Golfers keep asking us for something that holds an open umbrella over a push cart, so both hands stay free. I'd like an umbrella holder that fixes to the cart's handle, takes a straight umbrella grip and folds down along the handle when the sun comes out. Plan on 50,000 a year. Handles are round tube of 19 to 28 mm, or flat-sided bars up to 30 mm wide and 20 mm thick. Umbrella grips run from 25 to 40 mm across.

It has to stand up to an 8 m/s breeze. That puts about 12 N on the canopy, some 0.8 m above the bottom of the grip. Our bench test for it is a 50 N sideways pull at the top of the holder, once along the handle and once across it. A 100 N upward tug mustn't pull the umbrella out. People should fit and adjust it with bare fingers, so nothing may need more than 1.5 N m to lock. It should fold 90 degrees either way, with at least two leaning positions between upright and flat on each side, and nothing may come off in your hand when you change the angle. Keep it under 300 g, and under 320 mm tall when fitted, so it goes in a bag pocket. It'll live in rain and sun.

On the making side we're a normal consumer-hardware firm: our own toolroom, machining, sheet and tube work, presses, and moulding in plastics and rubber. Outside we have regular suppliers for castings, forgings, springs, headed and turned parts, plating and catalogue fasteners.

---

**1. What the wind asks of each joint**

The holder is a lever with the wind at its top. I put the tilt axis 190 mm below the mouth and 28 mm below the grip's end.

- Tilt joint: 50 N × 190 mm = 9.5 N m in the test, or 12 N × 828 mm = 9.9 N m from the canopy. I size it for 10 N m.
- Roll round a 25 mm handle: 50 N × 251 mm = 12.6 N m.
- Rocking along the handle, at the base's underside: 50 N × 232 mm = 11.6 N m.

**2. Holding any grip from 25 to 40 mm**

A shallow cup would be lighter. But with a grip that fills it, the canopy's 9.6 N m puts 160 N on the mouth of a 60 mm cup, and 59 N on that of a 162 mm bore. I choose the deep tube.

A split collar would have to shorten by 47 mm round its circumference to cover this range (15 mm × π). A thumb screw only travels.

- The bore is 44.5 mm at the mouth and tapers to 41.7 mm. A flat inside leaves 40.7 mm at the floor, so a 40 mm grip still goes right down.
- The M8 screw reaches 38 mm from its head. Fully in, its tip stands 15.5 mm from the far wall, so it can sink 9.5 mm into a soft 25 mm grip.
- At 1 N m it presses with 1 / (0.2 × 8 mm) = 625 N. With friction of 0.2 on two sides, that holds 250 N of lift.
- A flanged brass insert takes the thrust, with its flange on the bore's side. At 1.5 N m, 940 N on 44 mm² is 21 MPa.
- A 5 mm drain lets out rain that runs down the shaft.

**3. Locking the tilt with finger torque**

Plain friction discs would give any angle. At a mean radius of 16 mm and friction of 0.2 they need 10 N m / 3.2 mm = 3,100 N. An M6 knob at 1.5 N m gives about 830 N, counting 0.8 mm of thread lever and 1.0 mm of collar lever. Friction discs lose.

Toothed discs, 42 mm across, carry the moment on their flanks. The 36 degree flanks push apart with 625 N / tan(36° + 11°) = about 580 N, which takes about 1.0 N m on the knob.

- Twelve teeth give 30 degree steps: upright, 30, 60 and flat all fall on a tooth.
- The flanks run to a point on the axis, so they bear over their whole length. The roots are relieved by 0.25 mm to clear the pointed crests.
- The teeth are 4 mm high, so four and a half turns free them with 0.5 mm to spare. A 30 mm screw would then still have 4 mm in its nut, but could be wound right off. The M6 × 35 stands 8.3 mm past its nut, and its last 3 mm of thread is pinched from the sides after assembly. That leaves 5.3 mm of travel for the 4.5 mm needed.

The axis stands 42 mm above the base's underside. Folded with the thumb screw underneath, the screw's head reaches 45.5 mm from the tube's axis, and the handle lies 48.8 mm away. It clears by 3 mm, if the screw is run in first, which takes an empty socket.

**4. Gripping a handle without marking out its size**

A hinged jaw with one bolt needs fewer fasteners. With the handle midway along a 50 mm jaw, going from 19 to 28 mm swings it about 20 degrees, and its seat no longer faces the other. Two bolts keep the plates parallel.

Bare plastic jaws, at a friction of 0.25, would need 2,600 N on a 19 mm handle, or about 2.3 N m on each nut. Rubber liners at an assumed 0.7 need far less. A squeeze of 1,000 N holds 2 × 0.7 × 1,000 N × 12.5 mm = 17.5 N m on a 25 mm handle, with about 0.9 N m on each wing nut.

- The bolts are M6 × 55. With 50 mm ones the jaws open only 24.2 mm between faces, and a 28 mm handle needs 25.9.
- The bolt heads sit in a channel about 10.4 mm wide there, so they cannot turn and no spanner is needed.
- Along the handle, the base's foot and both plates are 32 mm wide and the liners 30 mm. A squeeze of 1,000 N then holds 15 N m against rocking. At the face of a flat handle the test asks 50 N × 240 mm = 12.0 N m. The base's 17.5 mm bar alone would hold only 8.6 N m.
- The foot is 6 mm thick. In the test the squeeze gathers 12 mm out, 3.25 mm beyond the bar's wall: 3.25 N m on about 20 mm of foot, or 120 mm³, is 27 MPa.
- The lower plate spans 50 mm between nuts. Fingers can leave 1.5 N m on both, which squeezes with 1,000 N × 1.5 / 0.9 = 1,670 N and bends the plate with 20.9 N m. Flat and 8 mm thick, it has 5.8 mm behind the seat: 20.9 N m / 179 mm³ = 117 MPa, about where damp glass-filled nylon breaks. A belly makes it 10.3 mm deep there, for about 445 mm³ and 47 MPa. On a plate 20 mm wide the same belly gives 260 mm³ and 80 MPa.
- The upper plate is backed by the base and stays flat. A notch in the base would serve as a bare jaw for handles over 31 mm, but the plate's edge would have to bridge it when the wind rocks the holder, at an estimated 80 MPa on a 20 mm plate. So the base's underside is plain.

**5. Carrying the load from disc to clamp**

The tube's axis lies almost in the plane of the teeth and over the clamp's middle. A hood, rib and gussets tie the tube to its disc. Below, the base's neck has two side walls, a 3 mm front web and a 4.5 mm spine that runs from the channel's floor to the hub. A 3 mm deck ties the channel's walls to the spine in front of the neck, against twisting.

**6. Materials and making at 50,000 a year**

The large pieces are PA6-GF30. Aluminium has twice its density, and the mouldings are most of the 273 g, so the same shapes in aluminium would pass 300 g.

- Base: injection moulded, opening along the tilt axis, which draws teeth, ribs and channel. One slide forms the bolt holes.
- Tube: injection moulded, split lengthwise through the boss. A long core with 0.5 degrees of draft forms the bore; a side pin carries the insert.
- Clamp plates: straight-pull moulds, cored from the jaw's side so that the backs stay smooth.
- Jaw liners: EPDM of 80 Shore A, compression moulded, with eight keys that press into the plates.
- Tilt knob and thumb head: moulded over their screws, and cored where it doesn't show.
- Thumb stud: cold headed from C10C, thread and knurl rolled, black zinc plated.
- Bought: two M6 × 55 bolts, two wing nuts, the M6 × 35 pivot screw and its nut, and the M8 insert.

**7. Order of assembly**

1. Drop both bolts through the base.
2. Press a liner into each plate. Slide on the upper plate, then the lower, and start the wing nuts.
3. Press the pivot nut into the tube's hub.
4. Mesh the discs with the tube upright, pass the knob's screw through and tighten it. Pinch the end of the 35 mm screw.
5. Run in the thumb screw. Try tilt and grip on a dummy handle.

**8. Check against the brief**

- Handles: met. The lined seats open to 31 mm, with 44 mm between the bolts.
- Grips of 25 to 40 mm: met, with 40.7 mm free at the floor and a screw that reaches to 15.5 mm from the far wall.
- 50 N across the handle: to be tested. By calculation a dry 19 mm handle holds 13.3 N m against 12.4, a thin margin; wet or thin handles want tighter nuts.
- 50 N along the handle: to be tested. By calculation a squeeze of 1,000 N holds 1,000 N × 15 mm = 15 N m, against 12.0 N m in the test and 12 N × 870 mm = 10.4 N m in the 8 m/s breeze. A foot no wider than the bar would rock on one edge even in that breeze. Nuts that have slackened below 800 N let the test's pull rock the holder. The sway at the mouth has to be measured.
- 100 N tug: met by calculation. 1 N m on the thumb screw holds 250 N; 0.4 N m only just holds 100 N.
- Finger torque: met by calculation, at about 1.0 N m or less on the knob, nuts and thumb screw.
- Folding and leaning positions: met with the socket empty and the thumb screw run in when it folds underneath. On a hard 25 mm grip the screw's head reaches 45.5 + 9.5 = 55 mm and meets the handle at 48.8 mm, so an umbrella left in folds flat only the other way. I have to ask you whether it must stay in; if so, the boss must move round to the tube's side.
- Nothing comes off: to be tested. The pivot screw's pinched end leaves the knob 5.3 mm of travel for the 4.5 mm needed, and is meant to stop it at the nut before it can be wound off. Its hold against 1.5 N m isn't shown; if it gives, the end must be riveted over.
- Height: met, about 283 mm at most, on a 28 mm handle.
- Mass: met as drawn, at about 273 g.
- Rain and sun: to be tested.

Still open: 1.5 N m left on both wing nuts puts about 47 MPa in the lower plate, so the instructions must say "snug". Fingers can reach that, and a cracked plate drops an open umbrella, so samples have to stand it, or the belly must be made deeper. Nylon and rubber creep, so the nuts want retightening; how soon the squeeze falls to the 930 N that a 19 mm handle needs in the test has to be measured. The discs' 2 mm ribs on a 2.5 mm rim may show slight sink marks, which I accept.

**9. What comes next**

1. Weigh the clamp and pull it both ways, on wet handles too.
2. Wind the knob out against its pinched end at 1.5 N m, and leave damp plates standing with that torque on both wing nuts.
3. Release nothing until clamp, knob stop and belly have all held on samples.

design.py (build123d, millimetres) builds the pieces and their assembly, and ends with product, the parts list, where each made piece names the folder of its shop programs. Its other words: bodies: what moves as one, the first standing still; joins: how the copies of a body hold; joints: a tree, each at 0 in the pose drawn; after: joints that move first; holds_by: the pair that keeps a setting, or hand, or load; stops: copies that meet at the end of a range; followers: pushed along until they touch; order: each copy with the way it comes from, and how far; show: about six seconds of the product at work; stands: false if it is held, hung or bolted down; mounted: what a wall, door or bench holds; comes_out: pulls right out; tube: a soft hose that may be pinched shut; carries: the load of its use; yearly: how many are made in a year; spec: the ratings, loads, sizes and flows of such a product; turn: leaves its place by turning.

FILE: design.py
"""Umbrella holder for a golf cart: a socket tube on a toothed tilt joint, over a two-bolt handle clamp."""
from math import cos, radians, tan

from build123d import *


# All mouldings
DRAFT, LONG_DRAFT, STEEP_DRAFT = 1, 0.5, 3
SLOPE, LONG_SLOPE = tan(radians(DRAFT)), tan(radians(LONG_DRAFT))
WALL, RIB = 2.5, 2
EDGE_R, ROOT_R, BREAK_R = 1, 0.8, 0.5

# M6 fasteners: ISO 4017 bolts, ISO 4032 nut, pressed wing nuts
M6, M6_PITCH, M6_CLEAR = 6, 1, 6.6
M6_FLATS, M6_HEAD, M6_NUT = 10, 4, 5.2
CLAMP_BOLT_L = 55  # the next stock length up, which takes a 28 mm handle between the liners
BOLT_SPACING, INDENT_D, INDENT_DEPTH = 50, 7.5, 0.4
PIVOT_SCREW_L = 35  # its head lies in the tilt knob
PINCH_L = 3  # the thread at its tip is pinched after assembly, which isn't drawn, and stops it at the nut
WING_FOOT_D, WING_TOP_D, WING_BODY_H = 13, 9, M6_NUT  # its hollow cone is drawn solid
WING_L, WING_W, WING_T, WING_SHEET, WING_ANGLE = 9.5, 4.5, 3, 0.8, 45

# Toothed discs
DISC_R, DISC_RIBS, RIB_SUNK = 21, 6, 2
TEETH, TOOTH_H = 12, 4
RELIEF_W, RELIEF_DEPTH = 1.2, 0.25  # the roots clear the pointed crests, so that the flanks seat
TOOTH_STEP, MESH_H = 360 / TEETH, TOOTH_H + 2 * RELIEF_DEPTH
DISC_FLOOR, PIVOT_HOLE = 1.2, 6.4

# Tube, about the pivot
TUBE_FOOT, TUBE_L, FOOT_D, MOUTH_D = 25, 165, 48, 49
TUBE_TOP = TUBE_FOOT + TUBE_L
BORE_D, TUBE_FLOOR, FLOOR_CROWN = 44.5, 3, 0.8  # takes umbrella grips of 25 to 40
DRAIN_D, DRAIN_X = 5, 16  # lets rain out of the socket
LIP_D, RING_D, RING_DEPTHS, BEAD, SEAM = 52.5, 51.5, (48, 69.5), 2, 0.2
BOSS_D, BOSS_OUT, BOSS_Z, BOSS_LEAD_D, BOSS_ROOT_R = 16, 32, 108.5, 12, 2
INSERT_D, INSERT_L, INSERT_SUNK = 10, 10, 1.5  # knurled brass M8 insert, moulded into the boss
FLANGE_D, FLANGE_T = 12.5, 1.5  # its flange lies on the bore's side and takes the screw's thrust
LAND_W, LAND_OUT = 14, BOSS_OUT - INSERT_SUNK - INSERT_L  # a flat in the bore, flush with the flange
WEB, TOP_RIB = 4.5, 3.5
TUBE_DISC_DEPTH, HOOD_DEPTH, HOOD_FROM = 12.5, 24, 9
GUSSET_Z, GUSSET_ROOT_W, GUSSET_TIP_W, GUSSET_REACH = 16, 39, 23, 18
HUB_D, POCKET_MOUTH = 16, 11
NUT_SEAT, POCKET_FLATS = 2, 10.2  # the pivot nut lies on the floor of the hub's pocket
CRUSH_D, CRUSH_FLATS = 0.8, 9.7  # it is pressed in between crush ribs

# Thumb screw, from the inner end of its head
M8, M8_PITCH, M8_CLEAR = 8, 1.25, 9
STUD_L, STUD_CONE, TAIL_D, TAIL_L = 38, 2.5, 5.5, 10.5  # the tail is knurled and lies in the head
PADDLE_W, PADDLE_L, PADDLE_MID = 27, 14, 6.5
PADDLE_T, PADDLE_TIP_T, MARK_AT, MARK_D, MARK_DEPTH = 8.5, 5, 8.5, 3.5, 0.3
PADDLE_CORE_D, PADDLE_CORE_L, PADDLE_CORE_SPACING = 3.5, 9, 15  # wings cored from the tube's side

# Base, from its underside
BAR_L, BAR_W, BAR_H, BAR_END_R = 70, 17.5, 15.5, 3
CHANNEL_W, CHANNEL_FLOOR = 10.6, 4.5  # keys the ISO 4017 M6 heads
SOLE_L, SOLE_W, SOLE_H = 40, 32, 6  # a wide foot keeps the base from rocking along the handle
NECK_FOOT, NECK_H, NECK_WEB = 18, 23.5, 3
NECK_ROOT_R = 2  # the neck's sharp root is rounded to bear a cross wind
NECK_BLEND_R = 15  # its walls sweep up into the disc's back, and run on through it
SPINE, SPINE_TOE, SPINE_NOSE = 4.5, 9, 2  # a third wall between them, from the channel's floor to the hub
DECK_L, DECK_T = 12, 3  # a deck closes the channel in front of the web, so that it doesn't twist there
PIVOT_H, BASE_DISC_DEPTH = 42, 12

# Clamp plates and their liners, from the jaw's face
PLATE_W, PLATE_CORNER, RECESS_W, RECESS_DEPTH = 32, 1.5, 34, 1
PLATE_T, RECESS_SEAT = 8, 2.2
PLATE_WALL, PLATE_HOLLOW, SEAT_PAD = 3.5, 4, 28  # cored from the jaw's side, beside a pad for the liner
# the lower plate's back swells between the nuts to bear the squeeze
BELLY_H, BELLY_W, BELLY_R, BELLY_EDGE_R = 4.5, 30.5, 38, 5
LINER_L, LINER_W, LINER_T = 26, 30, RECESS_DEPTH  # rubber keeps the clamp from rolling round the handle
KEY_L, KEY_W, KEY_PITCH, KEY_ROWS = 9, 2.5, 15, 7.5  # eight pockets core the pad and take the liner's keys
KEY_REACH, KEY_TIGHT, BELLY_CORE = 3.5, 0.3, 4
HANDLE_D = 25  # a round cart handle of this size fills the lined seat; the rubber gives to those of 19 to 28
SEAT_R, SEAT_BLEND_R = HANDLE_D / 2 + LINER_T, 9.5

# Tilt knob, from the face that bears on the base
KNOB_FLANK_R, LOBE_R, KNOB_T = 10, 6, 8
LOBES, COLLAR_D, COLLAR_L, HEAD_SEAT = 3, 13, 2.5, 3
KNOB_CORE_L, KNOB_CORE_W, KNOB_CORE_R = 7.5, 3.5, 9  # lobes cored from behind

HEAD_REST = BAR_H - BOLT_SPACING / 2 * LONG_SLOPE
BASE_Z, JAW_Z, PADDLE_OUT = CLAMP_BOLT_L - HEAD_REST, 25.5, 39
PIVOT_Z, NUT_Z, TUBE_X = BASE_Z + PIVOT_H, JAW_Z - PLATE_T, -MESH_H
BOLT_TURN, KNOB_TURN, WING_TURNS = -15, 17, (0, 50)
BOLT_XS = (-BOLT_SPACING / 2, BOLT_SPACING / 2)

UP = (Align.CENTER, Align.CENTER, Align.MIN)
RISING = (Align.CENTER, Align.MIN)
BOSS_FACE = Plane((0, -BOSS_OUT, BOSS_Z), x_dir=(0, 0, 1), z_dir=(0, -1, 0))
INSERT_FACE = BOSS_FACE.offset(LAND_OUT - BOSS_OUT)
HANDLE_AXIS = Plane.XZ.shift_origin((0, 0, RECESS_SEAT - SEAT_R))


def toothed_disc(depth):
    """A disc under z = 0 with pointed teeth on top; their flanks run to one point, so that two discs bear fully."""
    half = radians(TOOTH_STEP / 2)
    side, rise = DISC_R * tan(half), TOOTH_H / 2 * (1 + 1 / cos(half))
    root, shoulder = -TOOTH_H / 2, RELIEF_W / 2
    with BuildPart() as groove:  # it runs on past the crests and the rim
        with BuildSketch(Plane.YZ.offset(DISC_R)) as vee:
            Polygon((0, root - RELIEF_DEPTH), (shoulder, root + shoulder * rise / side), (2 * side, root + 2 * rise),
                    (0, root + 2 * rise), align=None)
            mirror(about=Plane.YZ)
        loft([vee.sketch.face(), Vertex(0, 0, 0)])
        scale(by=2, about=(0, 0, 0))
    with BuildPart() as disc:
        with BuildSketch(Plane.XZ):
            Polygon((M6 / 2, -depth), (DISC_R - depth * SLOPE, -depth), (DISC_R, 0),
                    (DISC_R - MESH_H * SLOPE, MESH_H), (M6 / 2, MESH_H / 2 * (1 + M6 / 2 / DISC_R)), align=None)
        revolve()
        with Locations((0, 0, MESH_H / 2)), PolarLocations(0, TEETH):
            add(groove.part, mode=Mode.SUBTRACT)
    return disc.part


def disc_hollow(depth, hub_d):
    """The room between rim, hub and ribs in the back of a disc, with the pivot hole."""
    rim, hub, reach = DISC_R - WALL, hub_d / 2, HOOD_DEPTH + WALL
    with BuildPart() as hollow:
        with BuildSketch(Plane.XZ):
            Polygon((0, -depth), (0, -reach), (rim + reach * SLOPE, -reach), (rim, -DISC_FLOOR),
                    (hub + depth * SLOPE, -DISC_FLOOR), (hub, -depth), align=None)
        revolve()
        with BuildSketch():
            with PolarLocations(DISC_R / 2 + RIB, DISC_RIBS):
                Rectangle(DISC_R, RIB)
        extrude(amount=RIB_SUNK - depth, taper=LONG_DRAFT, mode=Mode.SUBTRACT)
        fillet(hollow.edges().group_by(Axis.Z)[-1], ROOT_R)
        with BuildSketch():
            Circle(PIVOT_HOLE / 2)
        extrude(amount=reach, both=True, taper=-DRAFT)
    return hollow.part


def hood_stay():
    """The rib under the hood, which carries the top rib's load down to the hub"""
    hub, hood = HUB_D / 2 - BREAK_R, DISC_R - WALL + EDGE_R
    with BuildPart() as stay:
        with BuildSketch(Plane.XZ):
            Polygon((0, hub), (0, hood), (WALL - HOOD_DEPTH, hood), (BREAK_R - TUBE_DISC_DEPTH, hub), align=None)
        extrude(amount=WALL / 2, both=True)
        draft(stay.faces().filter_by(Axis.Y), Plane.YZ, -LONG_DRAFT)
    return stay.part


def jaw_opening(width, depth, seat_depth):
    """A flat recess for flat handles, with a round seat in its middle."""
    with BuildSketch() as opening:
        Trapezoid(width, depth, 90 - STEEP_DRAFT, align=RISING)
        with Locations((0, seat_depth - SEAT_R)):
            Circle(SEAT_R)
        fillet(opening.vertices().group_by(Axis.Y)[-1].sort_by(Axis.X)[1:3], SEAT_BLEND_R)
    return opening.sketch


def drafted_slab(profile, width):
    """A side profile of the base, so wide at the parting and drafted toward both ends."""
    with BuildPart() as slab:
        extrude(profile, amount=width, both=True)
        with BuildSketch():
            Trapezoid(width, BAR_L, 90 - LONG_DRAFT, rotation=90, align=RISING)
            mirror(about=Plane.YZ)
        extrude(amount=2 * PIVOT_H, mode=Mode.INTERSECT)
    return slab.part


def liner_keys(reach, oversize=0):
    """The eight keys on a liner's back, or their pockets in a plate; they grip, and so have no draft."""
    with BuildPart() as keys:
        with BuildSketch():
            with GridLocations(KEY_PITCH, KEY_ROWS, 2, 4):
                SlotOverall(KEY_L + oversize, KEY_W + oversize)
        extrude(amount=reach)
        fillet(keys.edges().group_by(Axis.Z)[-1], BREAK_R)
    return keys.part


def make_tube():
    with BuildPart() as tube:
        # toothed disc, whose rim sweeps out into a hood under the socket
        with Locations(Plane.YZ):
            add(toothed_disc(HOOD_DEPTH))
        with BuildSketch(Plane.XZ) as sweep_back:
            Polygon((-HOOD_DEPTH, DISC_R), (-HOOD_DEPTH, -DISC_R), (-TUBE_DISC_DEPTH, -DISC_R),
                    (-TUBE_DISC_DEPTH, HOOD_FROM), align=None)
            fillet(sweep_back.vertices().sort_by(Axis.Y)[2], WALL)
        extrude(amount=DISC_R, both=True, mode=Mode.SUBTRACT)
        fillet(tube.edges(Select.LAST).filter_by(GeomType.LINE, reverse=True), BREAK_R)
        # socket with lip, rings and boss
        with BuildSketch(Plane.XZ) as outline:
            Polygon((0, TUBE_FOOT - FLOOR_CROWN), (FOOT_D / 2, TUBE_FOOT), (MOUTH_D / 2, TUBE_TOP), (0, TUBE_TOP),
                    align=None)
            fillet(outline.vertices().sort_by(Axis.Y)[1], BREAK_R)
            with Locations((0, TUBE_TOP - BEAD / 2)):
                SlotOverall(LIP_D, BEAD)
            with Locations([(0, TUBE_TOP - depth) for depth in RING_DEPTHS]):
                SlotOverall(RING_D, BEAD)
            split(bisect_by=Plane.YZ)
        revolve()
        with BuildSketch(BOSS_FACE):
            Circle(BOSS_D / 2)
        extrude(amount=-BOSS_OUT)
        fillet(tube.edges(Select.LAST).filter_by(GeomType.BSPLINE), BOSS_ROOT_R)
        fillet(tube.faces().sort_by(Axis.Y)[0].edges(), EDGE_R)
        # parting seam down both sides, drawn as an even ridge
        with BuildSketch(Plane.YZ):
            foot, mouth = FOOT_D / 2 + SEAM, MOUTH_D / 2 + SEAM
            low, high = TUBE_FOOT + EDGE_R, TUBE_TOP - BEAD / 2
            Polygon((-foot, low), (foot, low), (mouth, high), (-mouth, high), align=None)
        extrude(amount=SEAM, both=True)
        # web, top rib and side gussets
        with BuildSketch():
            Trapezoid(2 * DISC_R, WEB, 90 - DRAFT, rotation=90, align=RISING)
        extrude(amount=TUBE_FOOT + WALL)
        fillet(tube.edges(Select.NEW).filter_by_position(Axis.Z, TUBE_FOOT - EDGE_R, TUBE_FOOT), ROOT_R)
        with BuildSketch(Plane.XY.offset(DISC_R - EDGE_R)):
            Trapezoid(TOP_RIB, HOOD_DEPTH - EDGE_R, 90 - LONG_DRAFT, rotation=90, align=RISING)
        extrude(amount=TUBE_FOOT - DISC_R + WALL)
        for reach, width in ((WEB, GUSSET_ROOT_W), (GUSSET_REACH, GUSSET_TIP_W)):
            with BuildSketch(Plane.YZ.offset(-reach)):
                with Locations((0, GUSSET_Z)):
                    Rectangle(width, WALL - 2 * reach * SLOPE)
        loft(ruled=True)
        # bore, and its flat, which is square to the boss at the flange and drafted below it
        with BuildSketch(Plane.XY.offset(TUBE_TOP)):
            Circle(BORE_D / 2)
        extrude(amount=TUBE_FLOOR - TUBE_L, taper=LONG_DRAFT, mode=Mode.SUBTRACT)
        fillet(tube.edges(Select.LAST).filter_by(GeomType.CIRCLE), EDGE_R)
        with BuildSketch(Plane.YZ):
            floor, low, high = TUBE_FOOT + WALL, BOSS_Z - LAND_W / 2, BOSS_Z + LAND_W / 2
            Polygon((-BORE_D / 2, floor), ((low - floor) * LONG_SLOPE - LAND_OUT, floor), (-LAND_OUT, low),
                    (-LAND_OUT, high), (-BORE_D / 2, BOSS_Z + LAND_W), align=None)
        extrude(amount=LAND_W / 2, both=True)
        # drain, and the insert's room behind the boss's lip
        with Locations((DRAIN_X, 0, TUBE_FOOT)):
            Hole(DRAIN_D / 2, 2 * TUBE_FLOOR)
        with Locations(BOSS_FACE):
            CounterSinkHole(M8_CLEAR / 2, BOSS_LEAD_D / 2, BOSS_OUT, 120)
        with Locations(INSERT_FACE):
            add(make_boss_insert(), mode=Mode.SUBTRACT)
        # ribbed hollow, and the pocket for an ISO 4032 M6 nut with its lead-in
        with Locations(Plane.YZ):
            add(disc_hollow(TUBE_DISC_DEPTH, HUB_D), mode=Mode.SUBTRACT)
        for depth, flats in ((NUT_SEAT, POCKET_FLATS), (NUT_SEAT + M6_NUT, POCKET_FLATS),
                             (TUBE_DISC_DEPTH, POCKET_MOUTH)):
            with BuildSketch(Plane.YZ.offset(-depth)):
                RegularPolygon(flats / 2, 6, major_radius=False)
        loft(ruled=True, mode=Mode.SUBTRACT)
        with BuildSketch(Plane.YZ.offset(-NUT_SEAT)):
            with PolarLocations((CRUSH_FLATS + CRUSH_D) / 2, 6, 30):
                Circle(CRUSH_D / 2)
        extrude(amount=EDGE_R - M6_NUT)
        add(hood_stay())
    return tube.part


def make_base():
    end, top = BAR_L / 2, 2 * PIVOT_H - NECK_H
    end_h, foot_h = BAR_H - end * LONG_SLOPE, BAR_H - NECK_FOOT * LONG_SLOPE
    with BuildSketch(Plane.XZ) as side:
        Polygon((-end, 0), (end, 0), (end, end_h), (NECK_FOOT, foot_h), (BASE_DISC_DEPTH, NECK_H),
                (BASE_DISC_DEPTH, top), (0, top), (0, BAR_H), (-end, end_h), align=None)
        fillet(side.vertices().sort_by(Axis.Y)[2:5], BAR_END_R)
        fillet(side.vertices().sort_by_distance((0, BAR_H))[0], NECK_ROOT_R)
        fillet(side.vertices().sort_by_distance((BASE_DISC_DEPTH, NECK_H))[0], NECK_BLEND_R)
    with BuildSketch(Plane.XZ) as sole:
        reach = SOLE_L / 2
        low = SOLE_H - reach * LONG_SLOPE
        Polygon((-reach, 0), (reach, 0), (reach, low), (0, SOLE_H), (-reach, low), align=None)
    with BuildPart() as foot:
        add(drafted_slab(sole.sketch, SOLE_W))
        corners = foot.edges().filter_by(Axis.Z).group_by(Axis.X)
        fillet(corners[0] + corners[-1], EDGE_R)
    with BuildSketch(Plane.XZ) as web:
        Rectangle(NECK_WEB, NECK_H, align=Align.MIN)
    with BuildSketch(Plane.XZ) as deck:
        under = BAR_H - DECK_T
        Polygon((0, under), (0, NECK_H), (-DECK_L, NECK_H), (-DECK_L, under + DECK_L * SLOPE), align=None)
        add(side.sketch_local, mode=Mode.INTERSECT)
    with BuildSketch(Plane.XZ) as spine:
        rim, hub = PIVOT_H - DISC_R + BREAK_R, PIVOT_H - COLLAR_D / 2 + EDGE_R
        Polygon((-NECK_FOOT, SPINE_TOE), (-NECK_FOOT, 0), (NECK_FOOT, 0), (NECK_FOOT, foot_h),
                (BASE_DISC_DEPTH, NECK_H), (BASE_DISC_DEPTH, hub), (0, hub), (-SPINE_NOSE, rim), align=None)
        fillet(spine.vertices().sort_by_distance((BASE_DISC_DEPTH, NECK_H))[0], NECK_BLEND_R)
    with BuildPart() as disc:
        add(toothed_disc(BASE_DISC_DEPTH), rotation=(0, 0, TOOTH_STEP / 2))  # half a tooth on from the tube's
        add(disc_hollow(BASE_DISC_DEPTH, COLLAR_D), mode=Mode.SUBTRACT)  # ribbed back
    with BuildPart() as base:
        # bar and neck
        add(drafted_slab(side.sketch, BAR_W))
        uprights = base.edges().filter_by(Axis.Z).group_by(Axis.X)
        fillet(uprights[0] + uprights[-1], EDGE_R)
        add(foot.part)
        # channel for the bolt heads, open at both ends
        for way in (-1, 1):
            with BuildSketch(Plane.YZ.offset(way * end)):
                with Locations((0, CHANNEL_FLOOR)):
                    Rectangle(CHANNEL_W, top, align=RISING)
            extrude(amount=-way * end, taper=LONG_DRAFT, mode=Mode.SUBTRACT)
        # web, deck and spine; the web makes the neck's front corners square, since they lie on the parting
        add(drafted_slab(web.sketch, BAR_W))
        add(drafted_slab(deck.sketch, CHANNEL_W))
        add(drafted_slab(spine.sketch, SPINE))
        # bolt holes
        with GridLocations(BOLT_SPACING, 0, 2, 1):
            Hole(M6_CLEAR / 2)
        # toothed disc
        with Locations(Plane((0, 0, PIVOT_H), x_dir=(0, 0, 1), z_dir=(-1, 0, 0))):
            add(disc.part)
    return base.part


def make_clamp_plate():
    with BuildPart() as plate:
        with BuildSketch():
            RectangleRounded(BAR_L, PLATE_W, PLATE_CORNER)
        extrude(amount=PLATE_T, taper=DRAFT)
        fillet(plate.edges().group_by(Axis.Z)[-1], BREAK_R)
        # hollow, with ribs, the liner's pad and a boss round each bolt
        with BuildSketch():
            RectangleRounded(BAR_L - 2 * PLATE_WALL, PLATE_W - 2 * PLATE_WALL, EDGE_R)
        extrude(amount=PLATE_HOLLOW, taper=DRAFT, mode=Mode.SUBTRACT)
        fillet(plate.edges(Select.LAST).group_by(Axis.Z)[-1], ROOT_R)
        with BuildSketch(Plane.XY.offset(PLATE_HOLLOW)):
            Rectangle(BAR_L - PLATE_WALL, RIB)
            Rectangle(SEAT_PAD, PLATE_W - PLATE_WALL)
            with GridLocations(BOLT_SPACING, 0, 2, 1):
                Rectangle(RIB, PLATE_W - PLATE_WALL)
                Circle(M6_CLEAR / 2 + RIB)
        extrude(amount=-PLATE_HOLLOW, taper=DRAFT)
        add(liner_keys(PLATE_HOLLOW), mode=Mode.SUBTRACT)
        # handle recess and bolt holes
        with BuildSketch(Plane.XZ):
            add(jaw_opening(RECESS_W, RECESS_DEPTH, RECESS_SEAT))
        extrude(amount=PLATE_W, both=True, mode=Mode.SUBTRACT)
        with GridLocations(BOLT_SPACING, 0, 2, 1):
            Hole(M6_CLEAR / 2)
    return plate.part


def make_lower_clamp_plate():
    """It spans from nut to nut, while the base backs the upper one."""
    with BuildPart() as plate:
        with Locations((0, 0, PLATE_T + BELLY_H - BELLY_R)):
            Cylinder(BELLY_R, BELLY_W, rotation=(90, 0, 0))
        fillet(plate.edges().filter_by(GeomType.CIRCLE), BELLY_EDGE_R)
        split(bisect_by=Plane.XY.offset(PLATE_T))
        add(make_clamp_plate())
        # the keys' pockets run together and go deeper, to core the belly
        with BuildSketch(Plane.XY.offset(PLATE_HOLLOW)) as slots:
            with GridLocations(0, KEY_ROWS, 1, 4):
                SlotOverall(KEY_PITCH + KEY_L, KEY_W)
        extrude(amount=-PLATE_HOLLOW, mode=Mode.SUBTRACT)
        extrude(slots.sketch, amount=BELLY_CORE, taper=DRAFT, mode=Mode.SUBTRACT)
        fillet(plate.edges(Select.LAST).group_by(Axis.Z)[-1], ROOT_R)
    return plate.part


def make_jaw_liner():
    with BuildPart() as liner:
        with BuildSketch(Plane.XZ):
            add(jaw_opening(LINER_L, RECESS_DEPTH, RECESS_SEAT))
            split(bisect_by=Plane.ZX)
        extrude(amount=LINER_W / 2, both=True)
        add(liner_keys(KEY_REACH, KEY_TIGHT))
        with Locations(HANDLE_AXIS):
            Hole(HANDLE_D / 2)
    return liner.part


def make_tilt_knob():
    back = Plane.XY.offset(COLLAR_L)
    with BuildPart() as knob:
        with BuildSketch(back) as lobes:
            RegularPolygon(KNOB_FLANK_R, LOBES, major_radius=False, rotation=-90)
            fillet(lobes.vertices(), LOBE_R)
        extrude(amount=KNOB_T, taper=DRAFT)
        fillet(knob.edges().group_by(Axis.Z)[-1], EDGE_R)
        with BuildSketch(back):
            Circle(COLLAR_D / 2)
        extrude(amount=-COLLAR_L, taper=DRAFT)
        fillet(knob.edges(Select.LAST).sort_by(Axis.Z)[-1], BREAK_R)
        with BuildSketch(back):
            with PolarLocations(KNOB_CORE_R, LOBES, -90):
                SlotOverall(KNOB_CORE_L, KNOB_CORE_W, rotation=90)
        extrude(amount=KNOB_T - WALL, taper=DRAFT, mode=Mode.SUBTRACT)
        fillet(knob.edges(Select.LAST).group_by(Axis.Z)[-1], ROOT_R)
        # the screw's hexagon head carries the torque
        with Locations((0, 0, HEAD_SEAT)):
            add(make_pivot_screw(), mode=Mode.SUBTRACT)
    return knob.part

def make_thumb_stud():
    with BuildPart() as stud:
        with BuildSketch(Plane.XZ):
            Polygon((0, -STUD_L), (M8 / 2, -STUD_L), (M8 / 2, -STUD_CONE), (TAIL_D / 2, 0), (TAIL_D / 2, TAIL_L),
                    (0, TAIL_L), align=None)
        revolve()
        chamfer(stud.edges().sort_by(Axis.Z)[0], EDGE_R)
        chamfer(stud.edges().sort_by(Axis.Z)[-1], BREAK_R)
    return stud.part

def make_thumb_head():
    with BuildPart() as head:
        # oval paddle with crowned cheeks
        for reach in (-PADDLE_T, 0, PADDLE_T):
            fall = abs(reach) * tan(radians(STEEP_DRAFT))
            with BuildSketch(Plane.YZ.offset(reach)):
                with Locations((0, PADDLE_MID)):
                    Ellipse(PADDLE_W / 2 - fall, PADDLE_L / 2 - fall)
        loft(ruled=True)
        with BuildSketch():
            with BuildLine():
                tip, span = PADDLE_TIP_T / 2, PADDLE_W / 2
                ThreePointArc((tip, -span), (PADDLE_T / 2, 0), (tip, span))
                Line((tip, -span), (0, -PADDLE_W))
                Line((tip, span), (0, PADDLE_W))
                mirror(about=Plane.YZ)
            make_face()
        extrude(amount=PADDLE_L, both=True, mode=Mode.INTERSECT)
        fillet(head.faces().filter_by(GeomType.CYLINDER).edges(), BREAK_R)
        split(bisect_by=Plane.XY)
        # ejector mark, cores and the stud's room
        with Locations(Plane((-PADDLE_T / 2, 0, MARK_AT), z_dir=(-1, 0, 0))):
            Hole(MARK_D / 2, MARK_DEPTH)
        with BuildSketch():
            with GridLocations(0, PADDLE_CORE_SPACING, 1, 2):
                Circle(PADDLE_CORE_D / 2)
        extrude(amount=PADDLE_CORE_L, taper=DRAFT, mode=Mode.SUBTRACT)
        add(make_thumb_stud(), mode=Mode.SUBTRACT)
    return head.part


def hexagon(height):
    """The chamfered hexagon of an M6 bolt or nut."""
    with BuildPart() as body:
        Cylinder(M6, height, align=UP)
        chamfer(body.edges().sort_by(Axis.Z)[-1], M6 / 5)
        with BuildSketch():
            RegularPolygon(M6_FLATS / 2, 6, major_radius=False)
        extrude(amount=height, mode=Mode.INTERSECT)
    return body.part


def hex_bolt(length):
    with BuildPart() as bolt:
        add(hexagon(M6_HEAD))
        Cylinder(M6 / 2, length, rotation=(180, 0, 0), align=UP)
        chamfer(bolt.edges().sort_by(Axis.Z)[0], BREAK_R)
    return bolt.part


def make_pivot_screw():
    return hex_bolt(PIVOT_SCREW_L)


def make_clamp_bolt():
    with BuildPart() as bolt:
        add(hex_bolt(CLAMP_BOLT_L))
        with Locations((0, 0, M6_HEAD)):
            Hole(INDENT_D / 2, INDENT_DEPTH)
    return bolt.part


def make_pivot_nut():
    with BuildPart() as nut:
        add(hexagon(M6_NUT))
        Hole(M6 / 2)
    return nut.part


def make_boss_insert():
    with BuildPart() as insert:
        Cylinder(FLANGE_D / 2, FLANGE_T, align=UP)
        Cylinder(INSERT_D / 2, INSERT_L, align=UP)  # knurl drawn plain
        Hole(M8 / 2)
    return insert.part


def make_wing_nut():
    with BuildPart() as nut:
        # each wing is folded into two leaves
        with BuildSketch(Plane.XZ):
            with Locations((WING_FOOT_D / 2, 0)):
                RectangleRounded(WING_L, WING_W, EDGE_R, rotation=WING_ANGLE, align=Align.MIN)
        extrude(amount=WING_T / 2, both=True)
        with BuildSketch(Plane.XZ):
            with Locations((WING_FOOT_D / 2, 0)):
                Rectangle(WING_L, WING_W - WING_SHEET, rotation=WING_ANGLE, align=Align.MIN)
        extrude(amount=WING_T / 2 - WING_SHEET, both=True, mode=Mode.SUBTRACT)
        mirror(about=Plane.YZ)
        Cone(WING_FOOT_D / 2, WING_TOP_D / 2, WING_BODY_H, align=UP)
        Hole(M6 / 2)
    return nut.part


if __name__ == "__main__":
    liner, bolt, wing_nut = make_jaw_liner(), make_clamp_bolt(), make_wing_nut()
    upper_place, lower_place = Location((0, 0, JAW_Z)), Location((0, 0, JAW_Z), (180, 0, 0))
    knob_place = Location((BASE_DISC_DEPTH, 0, PIVOT_Z), (0, 90, KNOB_TURN))
    thumb_place = Location((TUBE_X, -PADDLE_OUT, PIVOT_Z + BOSS_Z), (90, 0, 0))
    assembly = Compound(children=[
        Location((0, 0, BASE_Z)) * make_base(),  # Base-1
        Location((TUBE_X, 0, PIVOT_Z)) * make_tube(),  # Tube-1
        Location((TUBE_X - NUT_SEAT, 0, PIVOT_Z), (0, -90, 90)) * make_pivot_nut(),  # Pivot nut-1
        Location((TUBE_X, -LAND_OUT, PIVOT_Z + BOSS_Z), (90, 0, 0)) * make_boss_insert(),  # Boss insert-1
        knob_place * Location((0, 0, HEAD_SEAT)) * make_pivot_screw(),  # Pivot screw-1
        knob_place * make_tilt_knob(),  # Tilt knob-1
        thumb_place * make_thumb_stud(),  # Thumb stud-1
        thumb_place * make_thumb_head(),  # Thumb head-1
        upper_place * make_clamp_plate(),  # Clamp plate-1
        lower_place * make_lower_clamp_plate(),  # Lower clamp plate-1
        *[place * liner for place in (upper_place, lower_place)],  # Jaw liner
        *[Location((x, 0, CLAMP_BOLT_L), (0, 0, BOLT_TURN)) * bolt for x in BOLT_XS],  # Clamp bolt
        *[Location((x, 0, NUT_Z), (180, 0, turn)) * wing_nut for x, turn in zip(BOLT_XS, WING_TURNS)],  # Wing nut
    ])

TILT = 114
BOLT_DROP = HEAD_REST - CHANNEL_FLOOR - (BAR_L / 2 - NECK_FOOT) * LONG_SLOPE
JAW_RISE, NUT_BACK = BASE_Z - JAW_Z - PLATE_T, NUT_Z - WING_BODY_H
JAW_OPEN = JAW_RISE + BOLT_DROP + NUT_BACK  # with the lined seats, room for a 31 mm handle
KNOB_OFF = PIVOT_SCREW_L - HEAD_SEAT - BASE_DISC_DEPTH - MESH_H - NUT_SEAT - M6_NUT - PINCH_L
THUMB_IN = PADDLE_OUT - BOSS_OUT  # right in, the tip stands 15.5 from the far wall, and sinks into a soft grip of 25
M6_TURN, M8_TURN = 360 / M6_PITCH, 360 / M8_PITCH  # degrees a millimetre
SIDES = ("left", "right")
HEADS_SQUARE = {f"{side} bolt.turn": -BOLT_TURN for side in SIDES}
NUTS_BACK = {f"{side} nut": -NUT_BACK * M6_TURN for side in SIDES}
WIND = 10000 / TUBE_TOP  # newtons at the mouth for 10 N m at the pivot, which is 13 N m about the cart's handle
SQUEEZE = 1000  # newtons; at a friction of 0.7 the liners hold 17.5 N m of roll on a 25 mm handle, 13.3 on 19 mm

product = {
    "name": "Golf cart umbrella holder",
    "yearly": 50000,
    "pieces": {
        "Base": {"folder": "base", "material": "PA6-GF30", "finish": "black plastic"},
        "Tube": {"folder": "tube", "material": "PA6-GF30", "finish": "black plastic"},
        "Clamp plate": {"folder": "clamp_plate", "material": "PA6-GF30", "finish": "black plastic"},
        "Lower clamp plate": {"folder": "lower_clamp_plate", "material": "PA6-GF30", "finish": "black plastic"},
        "Jaw liner": {"folder": "jaw_liner", "material": "rubber EPDM", "finish": "black rubber"},  # 80 Shore A
        "Tilt knob": {"folder": "tilt_knob", "material": "PA6-GF30", "finish": "black plastic"},
        "Thumb head": {"folder": "thumb_head", "material": "PA6-GF30", "finish": "black plastic"},
        # its black is passivated zinc plate, not oxide
        "Thumb stud": {"folder": "thumb_stud", "material": "cold-heading steel C10C", "finish": "blackened steel",
                       "threads": [{"male": True, "d": M8, "pitch": M8_PITCH,
                                    "from": [0, 0, -STUD_CONE], "to": [0, 0, -STUD_L]}]},
        "Boss insert": {"bought": f"flanged knurled mould-in insert M8x{INSERT_L}", "material": "brass C360",
                        "finish": "blackened brass",
                        "threads": [{"male": False, "d": M8, "pitch": M8_PITCH,
                                     "from": [0, 0, 0], "to": [0, 0, INSERT_L]}]},
        "Pivot screw": {"bought": f"ISO4017 M6x{PIVOT_SCREW_L}", "finish": "zinc steel"},
        "Pivot nut": {"bought": "ISO4032 M6", "finish": "zinc steel"},
        "Clamp bolt": {"bought": f"ISO4017 M6x{CLAMP_BOLT_L}", "finish": "zinc steel"},
        "Wing nut": {"bought": "pressed wing nut M6", "material": "steel DC01", "finish": "zinc steel",
                     "threads": [{"male": False, "d": M6, "pitch": M6_PITCH,
                                  "from": [0, 0, 0], "to": [0, 0, WING_BODY_H]}]},
    },
    "bodies": {
        "base": ["Base-1"],
        "tube": ["Tube-1", "Pivot nut-1", "Boss insert-1"],
        "knob": ["Tilt knob-1", "Pivot screw-1"],
        "thumb screw": ["Thumb head-1", "Thumb stud-1"],
        "left bolt": ["Clamp bolt-1"], "right bolt": ["Clamp bolt-2"],
        "left nut": ["Wing nut-1"], "right nut": ["Wing nut-2"],
        "upper jaw": ["Clamp plate-1", "Jaw liner-1"], "lower jaw": ["Lower clamp plate-1", "Jaw liner-2"],
    },
    "joins": [
        ["Pivot nut-1", "Tube-1", "press"],
        ["Jaw liner-1", "Clamp plate-1", "press"],
        ["Jaw liner-2", "Lower clamp plate-1", "press"],
        ["Tube-1", "Boss insert-1", "overmould"],
        ["Tilt knob-1", "Pivot screw-1", "overmould"],
        ["Thumb head-1", "Thumb stud-1", "overmould"],
    ],
    "joints": [
        # the tube slides off the teeth as far as the knob is backed off, here four and a half turns, and swings;
        # the screw's pinched end stops the knob before it can come out
        {"name": "tilt", "type": "turn-slide", "on": "base", "moves": "tube", "at": [0, 0, PIVOT_Z],
         "axis": [-1, 0, 0], "range": {"slide": [0, MESH_H], "turn": [-TILT, TILT]},
         "after": {"knob": MESH_H * M6_TURN, "tilt.slide": MESH_H}, "holds_by": ["Tube-1", "Base-1"]},
        {"name": "knob", "type": "screw", "on": "tube", "moves": "knob", "at": [0, 0, PIVOT_Z], "axis": [1, 0, 0],
         "pitch": M6_PITCH, "range": [0, KNOB_OFF * M6_TURN]},
        {"name": "thumb screw", "type": "screw", "on": "tube", "moves": "thumb screw",
         "at": [TUBE_X, -BOSS_OUT, PIVOT_Z + BOSS_Z], "axis": [0, 1, 0], "pitch": M8_PITCH,
         "range": [(THUMB_IN - STUD_L) * M8_TURN, THUMB_IN * M8_TURN], "comes_out": True},
        # turned square, a bolt's head drops to the channel's floor, where the walls keep it from turning;
        # above the walls it turns all round, of which one flat's turn is given
        *[{"name": f"{side} bolt", "type": "turn-slide", "on": "base", "moves": f"{side} bolt", "at": [x, 0, BASE_Z],
           "axis": [0, 0, 1], "range": {"slide": [-BOLT_DROP, JAW_RISE], "turn": [-BOLT_TURN - 60, -BOLT_TURN]}}
          for side, x in zip(SIDES, BOLT_XS)],
        *[{"name": f"{side} nut", "type": "screw", "on": f"{side} bolt", "moves": f"{side} nut", "at": [x, 0, NUT_Z],
           "axis": [0, 0, 1], "pitch": M6_PITCH, "range": [-NUT_Z * M6_TURN, JAW_RISE * M6_TURN], "comes_out": True}
          for side, x in zip(SIDES, BOLT_XS)],
        # both jaws slide on the bolts, and come off them after the nuts
        {"name": "lower jaw", "type": "slide", "on": "base", "moves": "lower jaw", "at": [0, 0, JAW_Z],
         "axis": [0, 0, 1], "range": [-BOLT_DROP - NUT_BACK, JAW_RISE]},
        # a hand lifts the upper jaw; in use the cart's handle holds it against the base
        {"name": "upper jaw", "type": "slide", "on": "lower jaw", "moves": "upper jaw", "at": [0, 0, JAW_Z],
         "axis": [0, 0, 1], "range": [0, JAW_OPEN], "after": HEADS_SQUARE | NUTS_BACK, "holds_by": "hand"},
    ],
    "stops": [
        # on a cart the swing ends sooner, at the handle
        *[{"joint": "tilt.turn", "at": end, "between": ["Tube-1", "Base-1"]} for end in (-TILT, TILT)],
        {"joint": "thumb screw", "at": THUMB_IN * M8_TURN, "between": ["Thumb head-1", "Tube-1"]},
    ],
    "followers": [
        {"joint": "left bolt.slide", "between": ["Clamp bolt-1", "Base-1"], "toward": -1},
        {"joint": "right bolt.slide", "between": ["Clamp bolt-2", "Base-1"], "toward": -1},
        {"joint": "lower jaw", "between": ["Lower clamp plate-1", "Wing nut-1", "Wing nut-2"], "toward": -1},
    ],
    "order": [
        {"put": ["Base-1"]},
        {"put": ["Clamp bolt-1", "Clamp bolt-2"], "from": [0, 0, 1], "travel": 55},
        {"group": "upper jaw", "steps": [
            {"put": ["Clamp plate-1"]}, {"put": ["Jaw liner-1"], "from": [0, 0, -1], "travel": 10}]},
        {"put": ["@upper jaw"], "from": [0, 0, -1], "travel": 35},
        {"group": "lower jaw", "steps": [
            {"put": ["Lower clamp plate-1"]}, {"put": ["Jaw liner-2"], "from": [0, 0, 1], "travel": 10}]},
        {"put": ["@lower jaw"], "from": [0, 0, -1], "travel": 30},
        {"put": ["Wing nut-1", "Wing nut-2"], "from": [0, 0, -1], "travel": 25},
        # tube, knob and thumb head are moulded round their insert and screws, not pushed on
        {"group": "socket", "steps": [
            {"put": ["Boss insert-1"]}, {"put": ["Tube-1"], "from": [0, -1, 0], "travel": 15},
            {"put": ["Pivot nut-1"], "from": [-1, 0, 0], "travel": 25}]},
        {"put": ["@socket"], "from": [-1, 0, 0], "travel": 60},
        {"group": "knob", "steps": [
            {"put": ["Pivot screw-1"]}, {"put": ["Tilt knob-1"], "from": [1, 0, 0], "travel": 15}]},
        {"put": ["@knob"], "from": [1, 0, 0], "travel": 40},
        {"group": "thumb screw", "steps": [
            {"put": ["Thumb stud-1"]}, {"put": ["Thumb head-1"], "from": [0, -1, 0], "travel": 15}]},
        {"put": ["@thumb screw"], "from": [0, -1, 0], "travel": 35},
    ],
    "show": [
        {"move": HEADS_SQUARE, "seconds": 0.3},
        {"move": NUTS_BACK | {"upper jaw": JAW_OPEN}, "seconds": 0.9},
        {"move": {"left nut": 0, "right nut": 0, "upper jaw": JAW_OPEN - NUT_BACK}, "seconds": 0.8},
        {"move": {"knob": MESH_H * M6_TURN, "tilt.slide": MESH_H}, "seconds": 0.6},
        {"move": {"tilt.turn": -3 * TOOTH_STEP}, "seconds": 0.9},
        {"move": {"tilt.turn": TOOTH_STEP}, "seconds": 1.1},
        {"move": {"knob": 0, "tilt.slide": 0}, "seconds": 0.6},
        {"move": {"thumb screw": (PADDLE_OUT - STUD_L - BORE_D / 2) * M8_TURN}, "seconds": 0.6},
        {"move": {"thumb screw": 0}, "seconds": 0.6},
    ],
    "carries": [{"on": ["Tube-1"], "newtons": 10}],  # a golf umbrella
    "spec": {
        "use": "golf cart, vehicle, outdoor",
        "loads": [  # wind along and across the cart, its lift, and the handle in the clamp
            {"on": "Tube-1", "newtons": WIND, "way": [0, 1, 0], "at": [TUBE_X, BORE_D / 2, PIVOT_Z + TUBE_TOP]},
            {"on": "Tube-1", "newtons": WIND, "way": [1, 0, 0], "at": [TUBE_X + BORE_D / 2, 0, PIVOT_Z + TUBE_TOP]},
            {"on": "Tube-1", "newtons": 100, "way": [0, 0, 1], "at": [TUBE_X, BORE_D / 2, PIVOT_Z + BOSS_Z]},
            {"on": "Lower clamp plate-1", "newtons": SQUEEZE, "way": [0, 0, -1], "at": [0, 0, JAW_Z - RECESS_SEAT]},
        ],
        # the right nut is turned alike and gives the other half of the squeeze
        "work": [{"drive": "left nut", "by": "finger", "out": "lower jaw", "travel": JAW_RISE, "newtons": SQUEEZE / 2}],
        "grams": 273,
    },
    "stands": False,
    "mounted": ["Base-1"],  # the cart's handle holds the jaws, and the bolts draw the base onto them
}
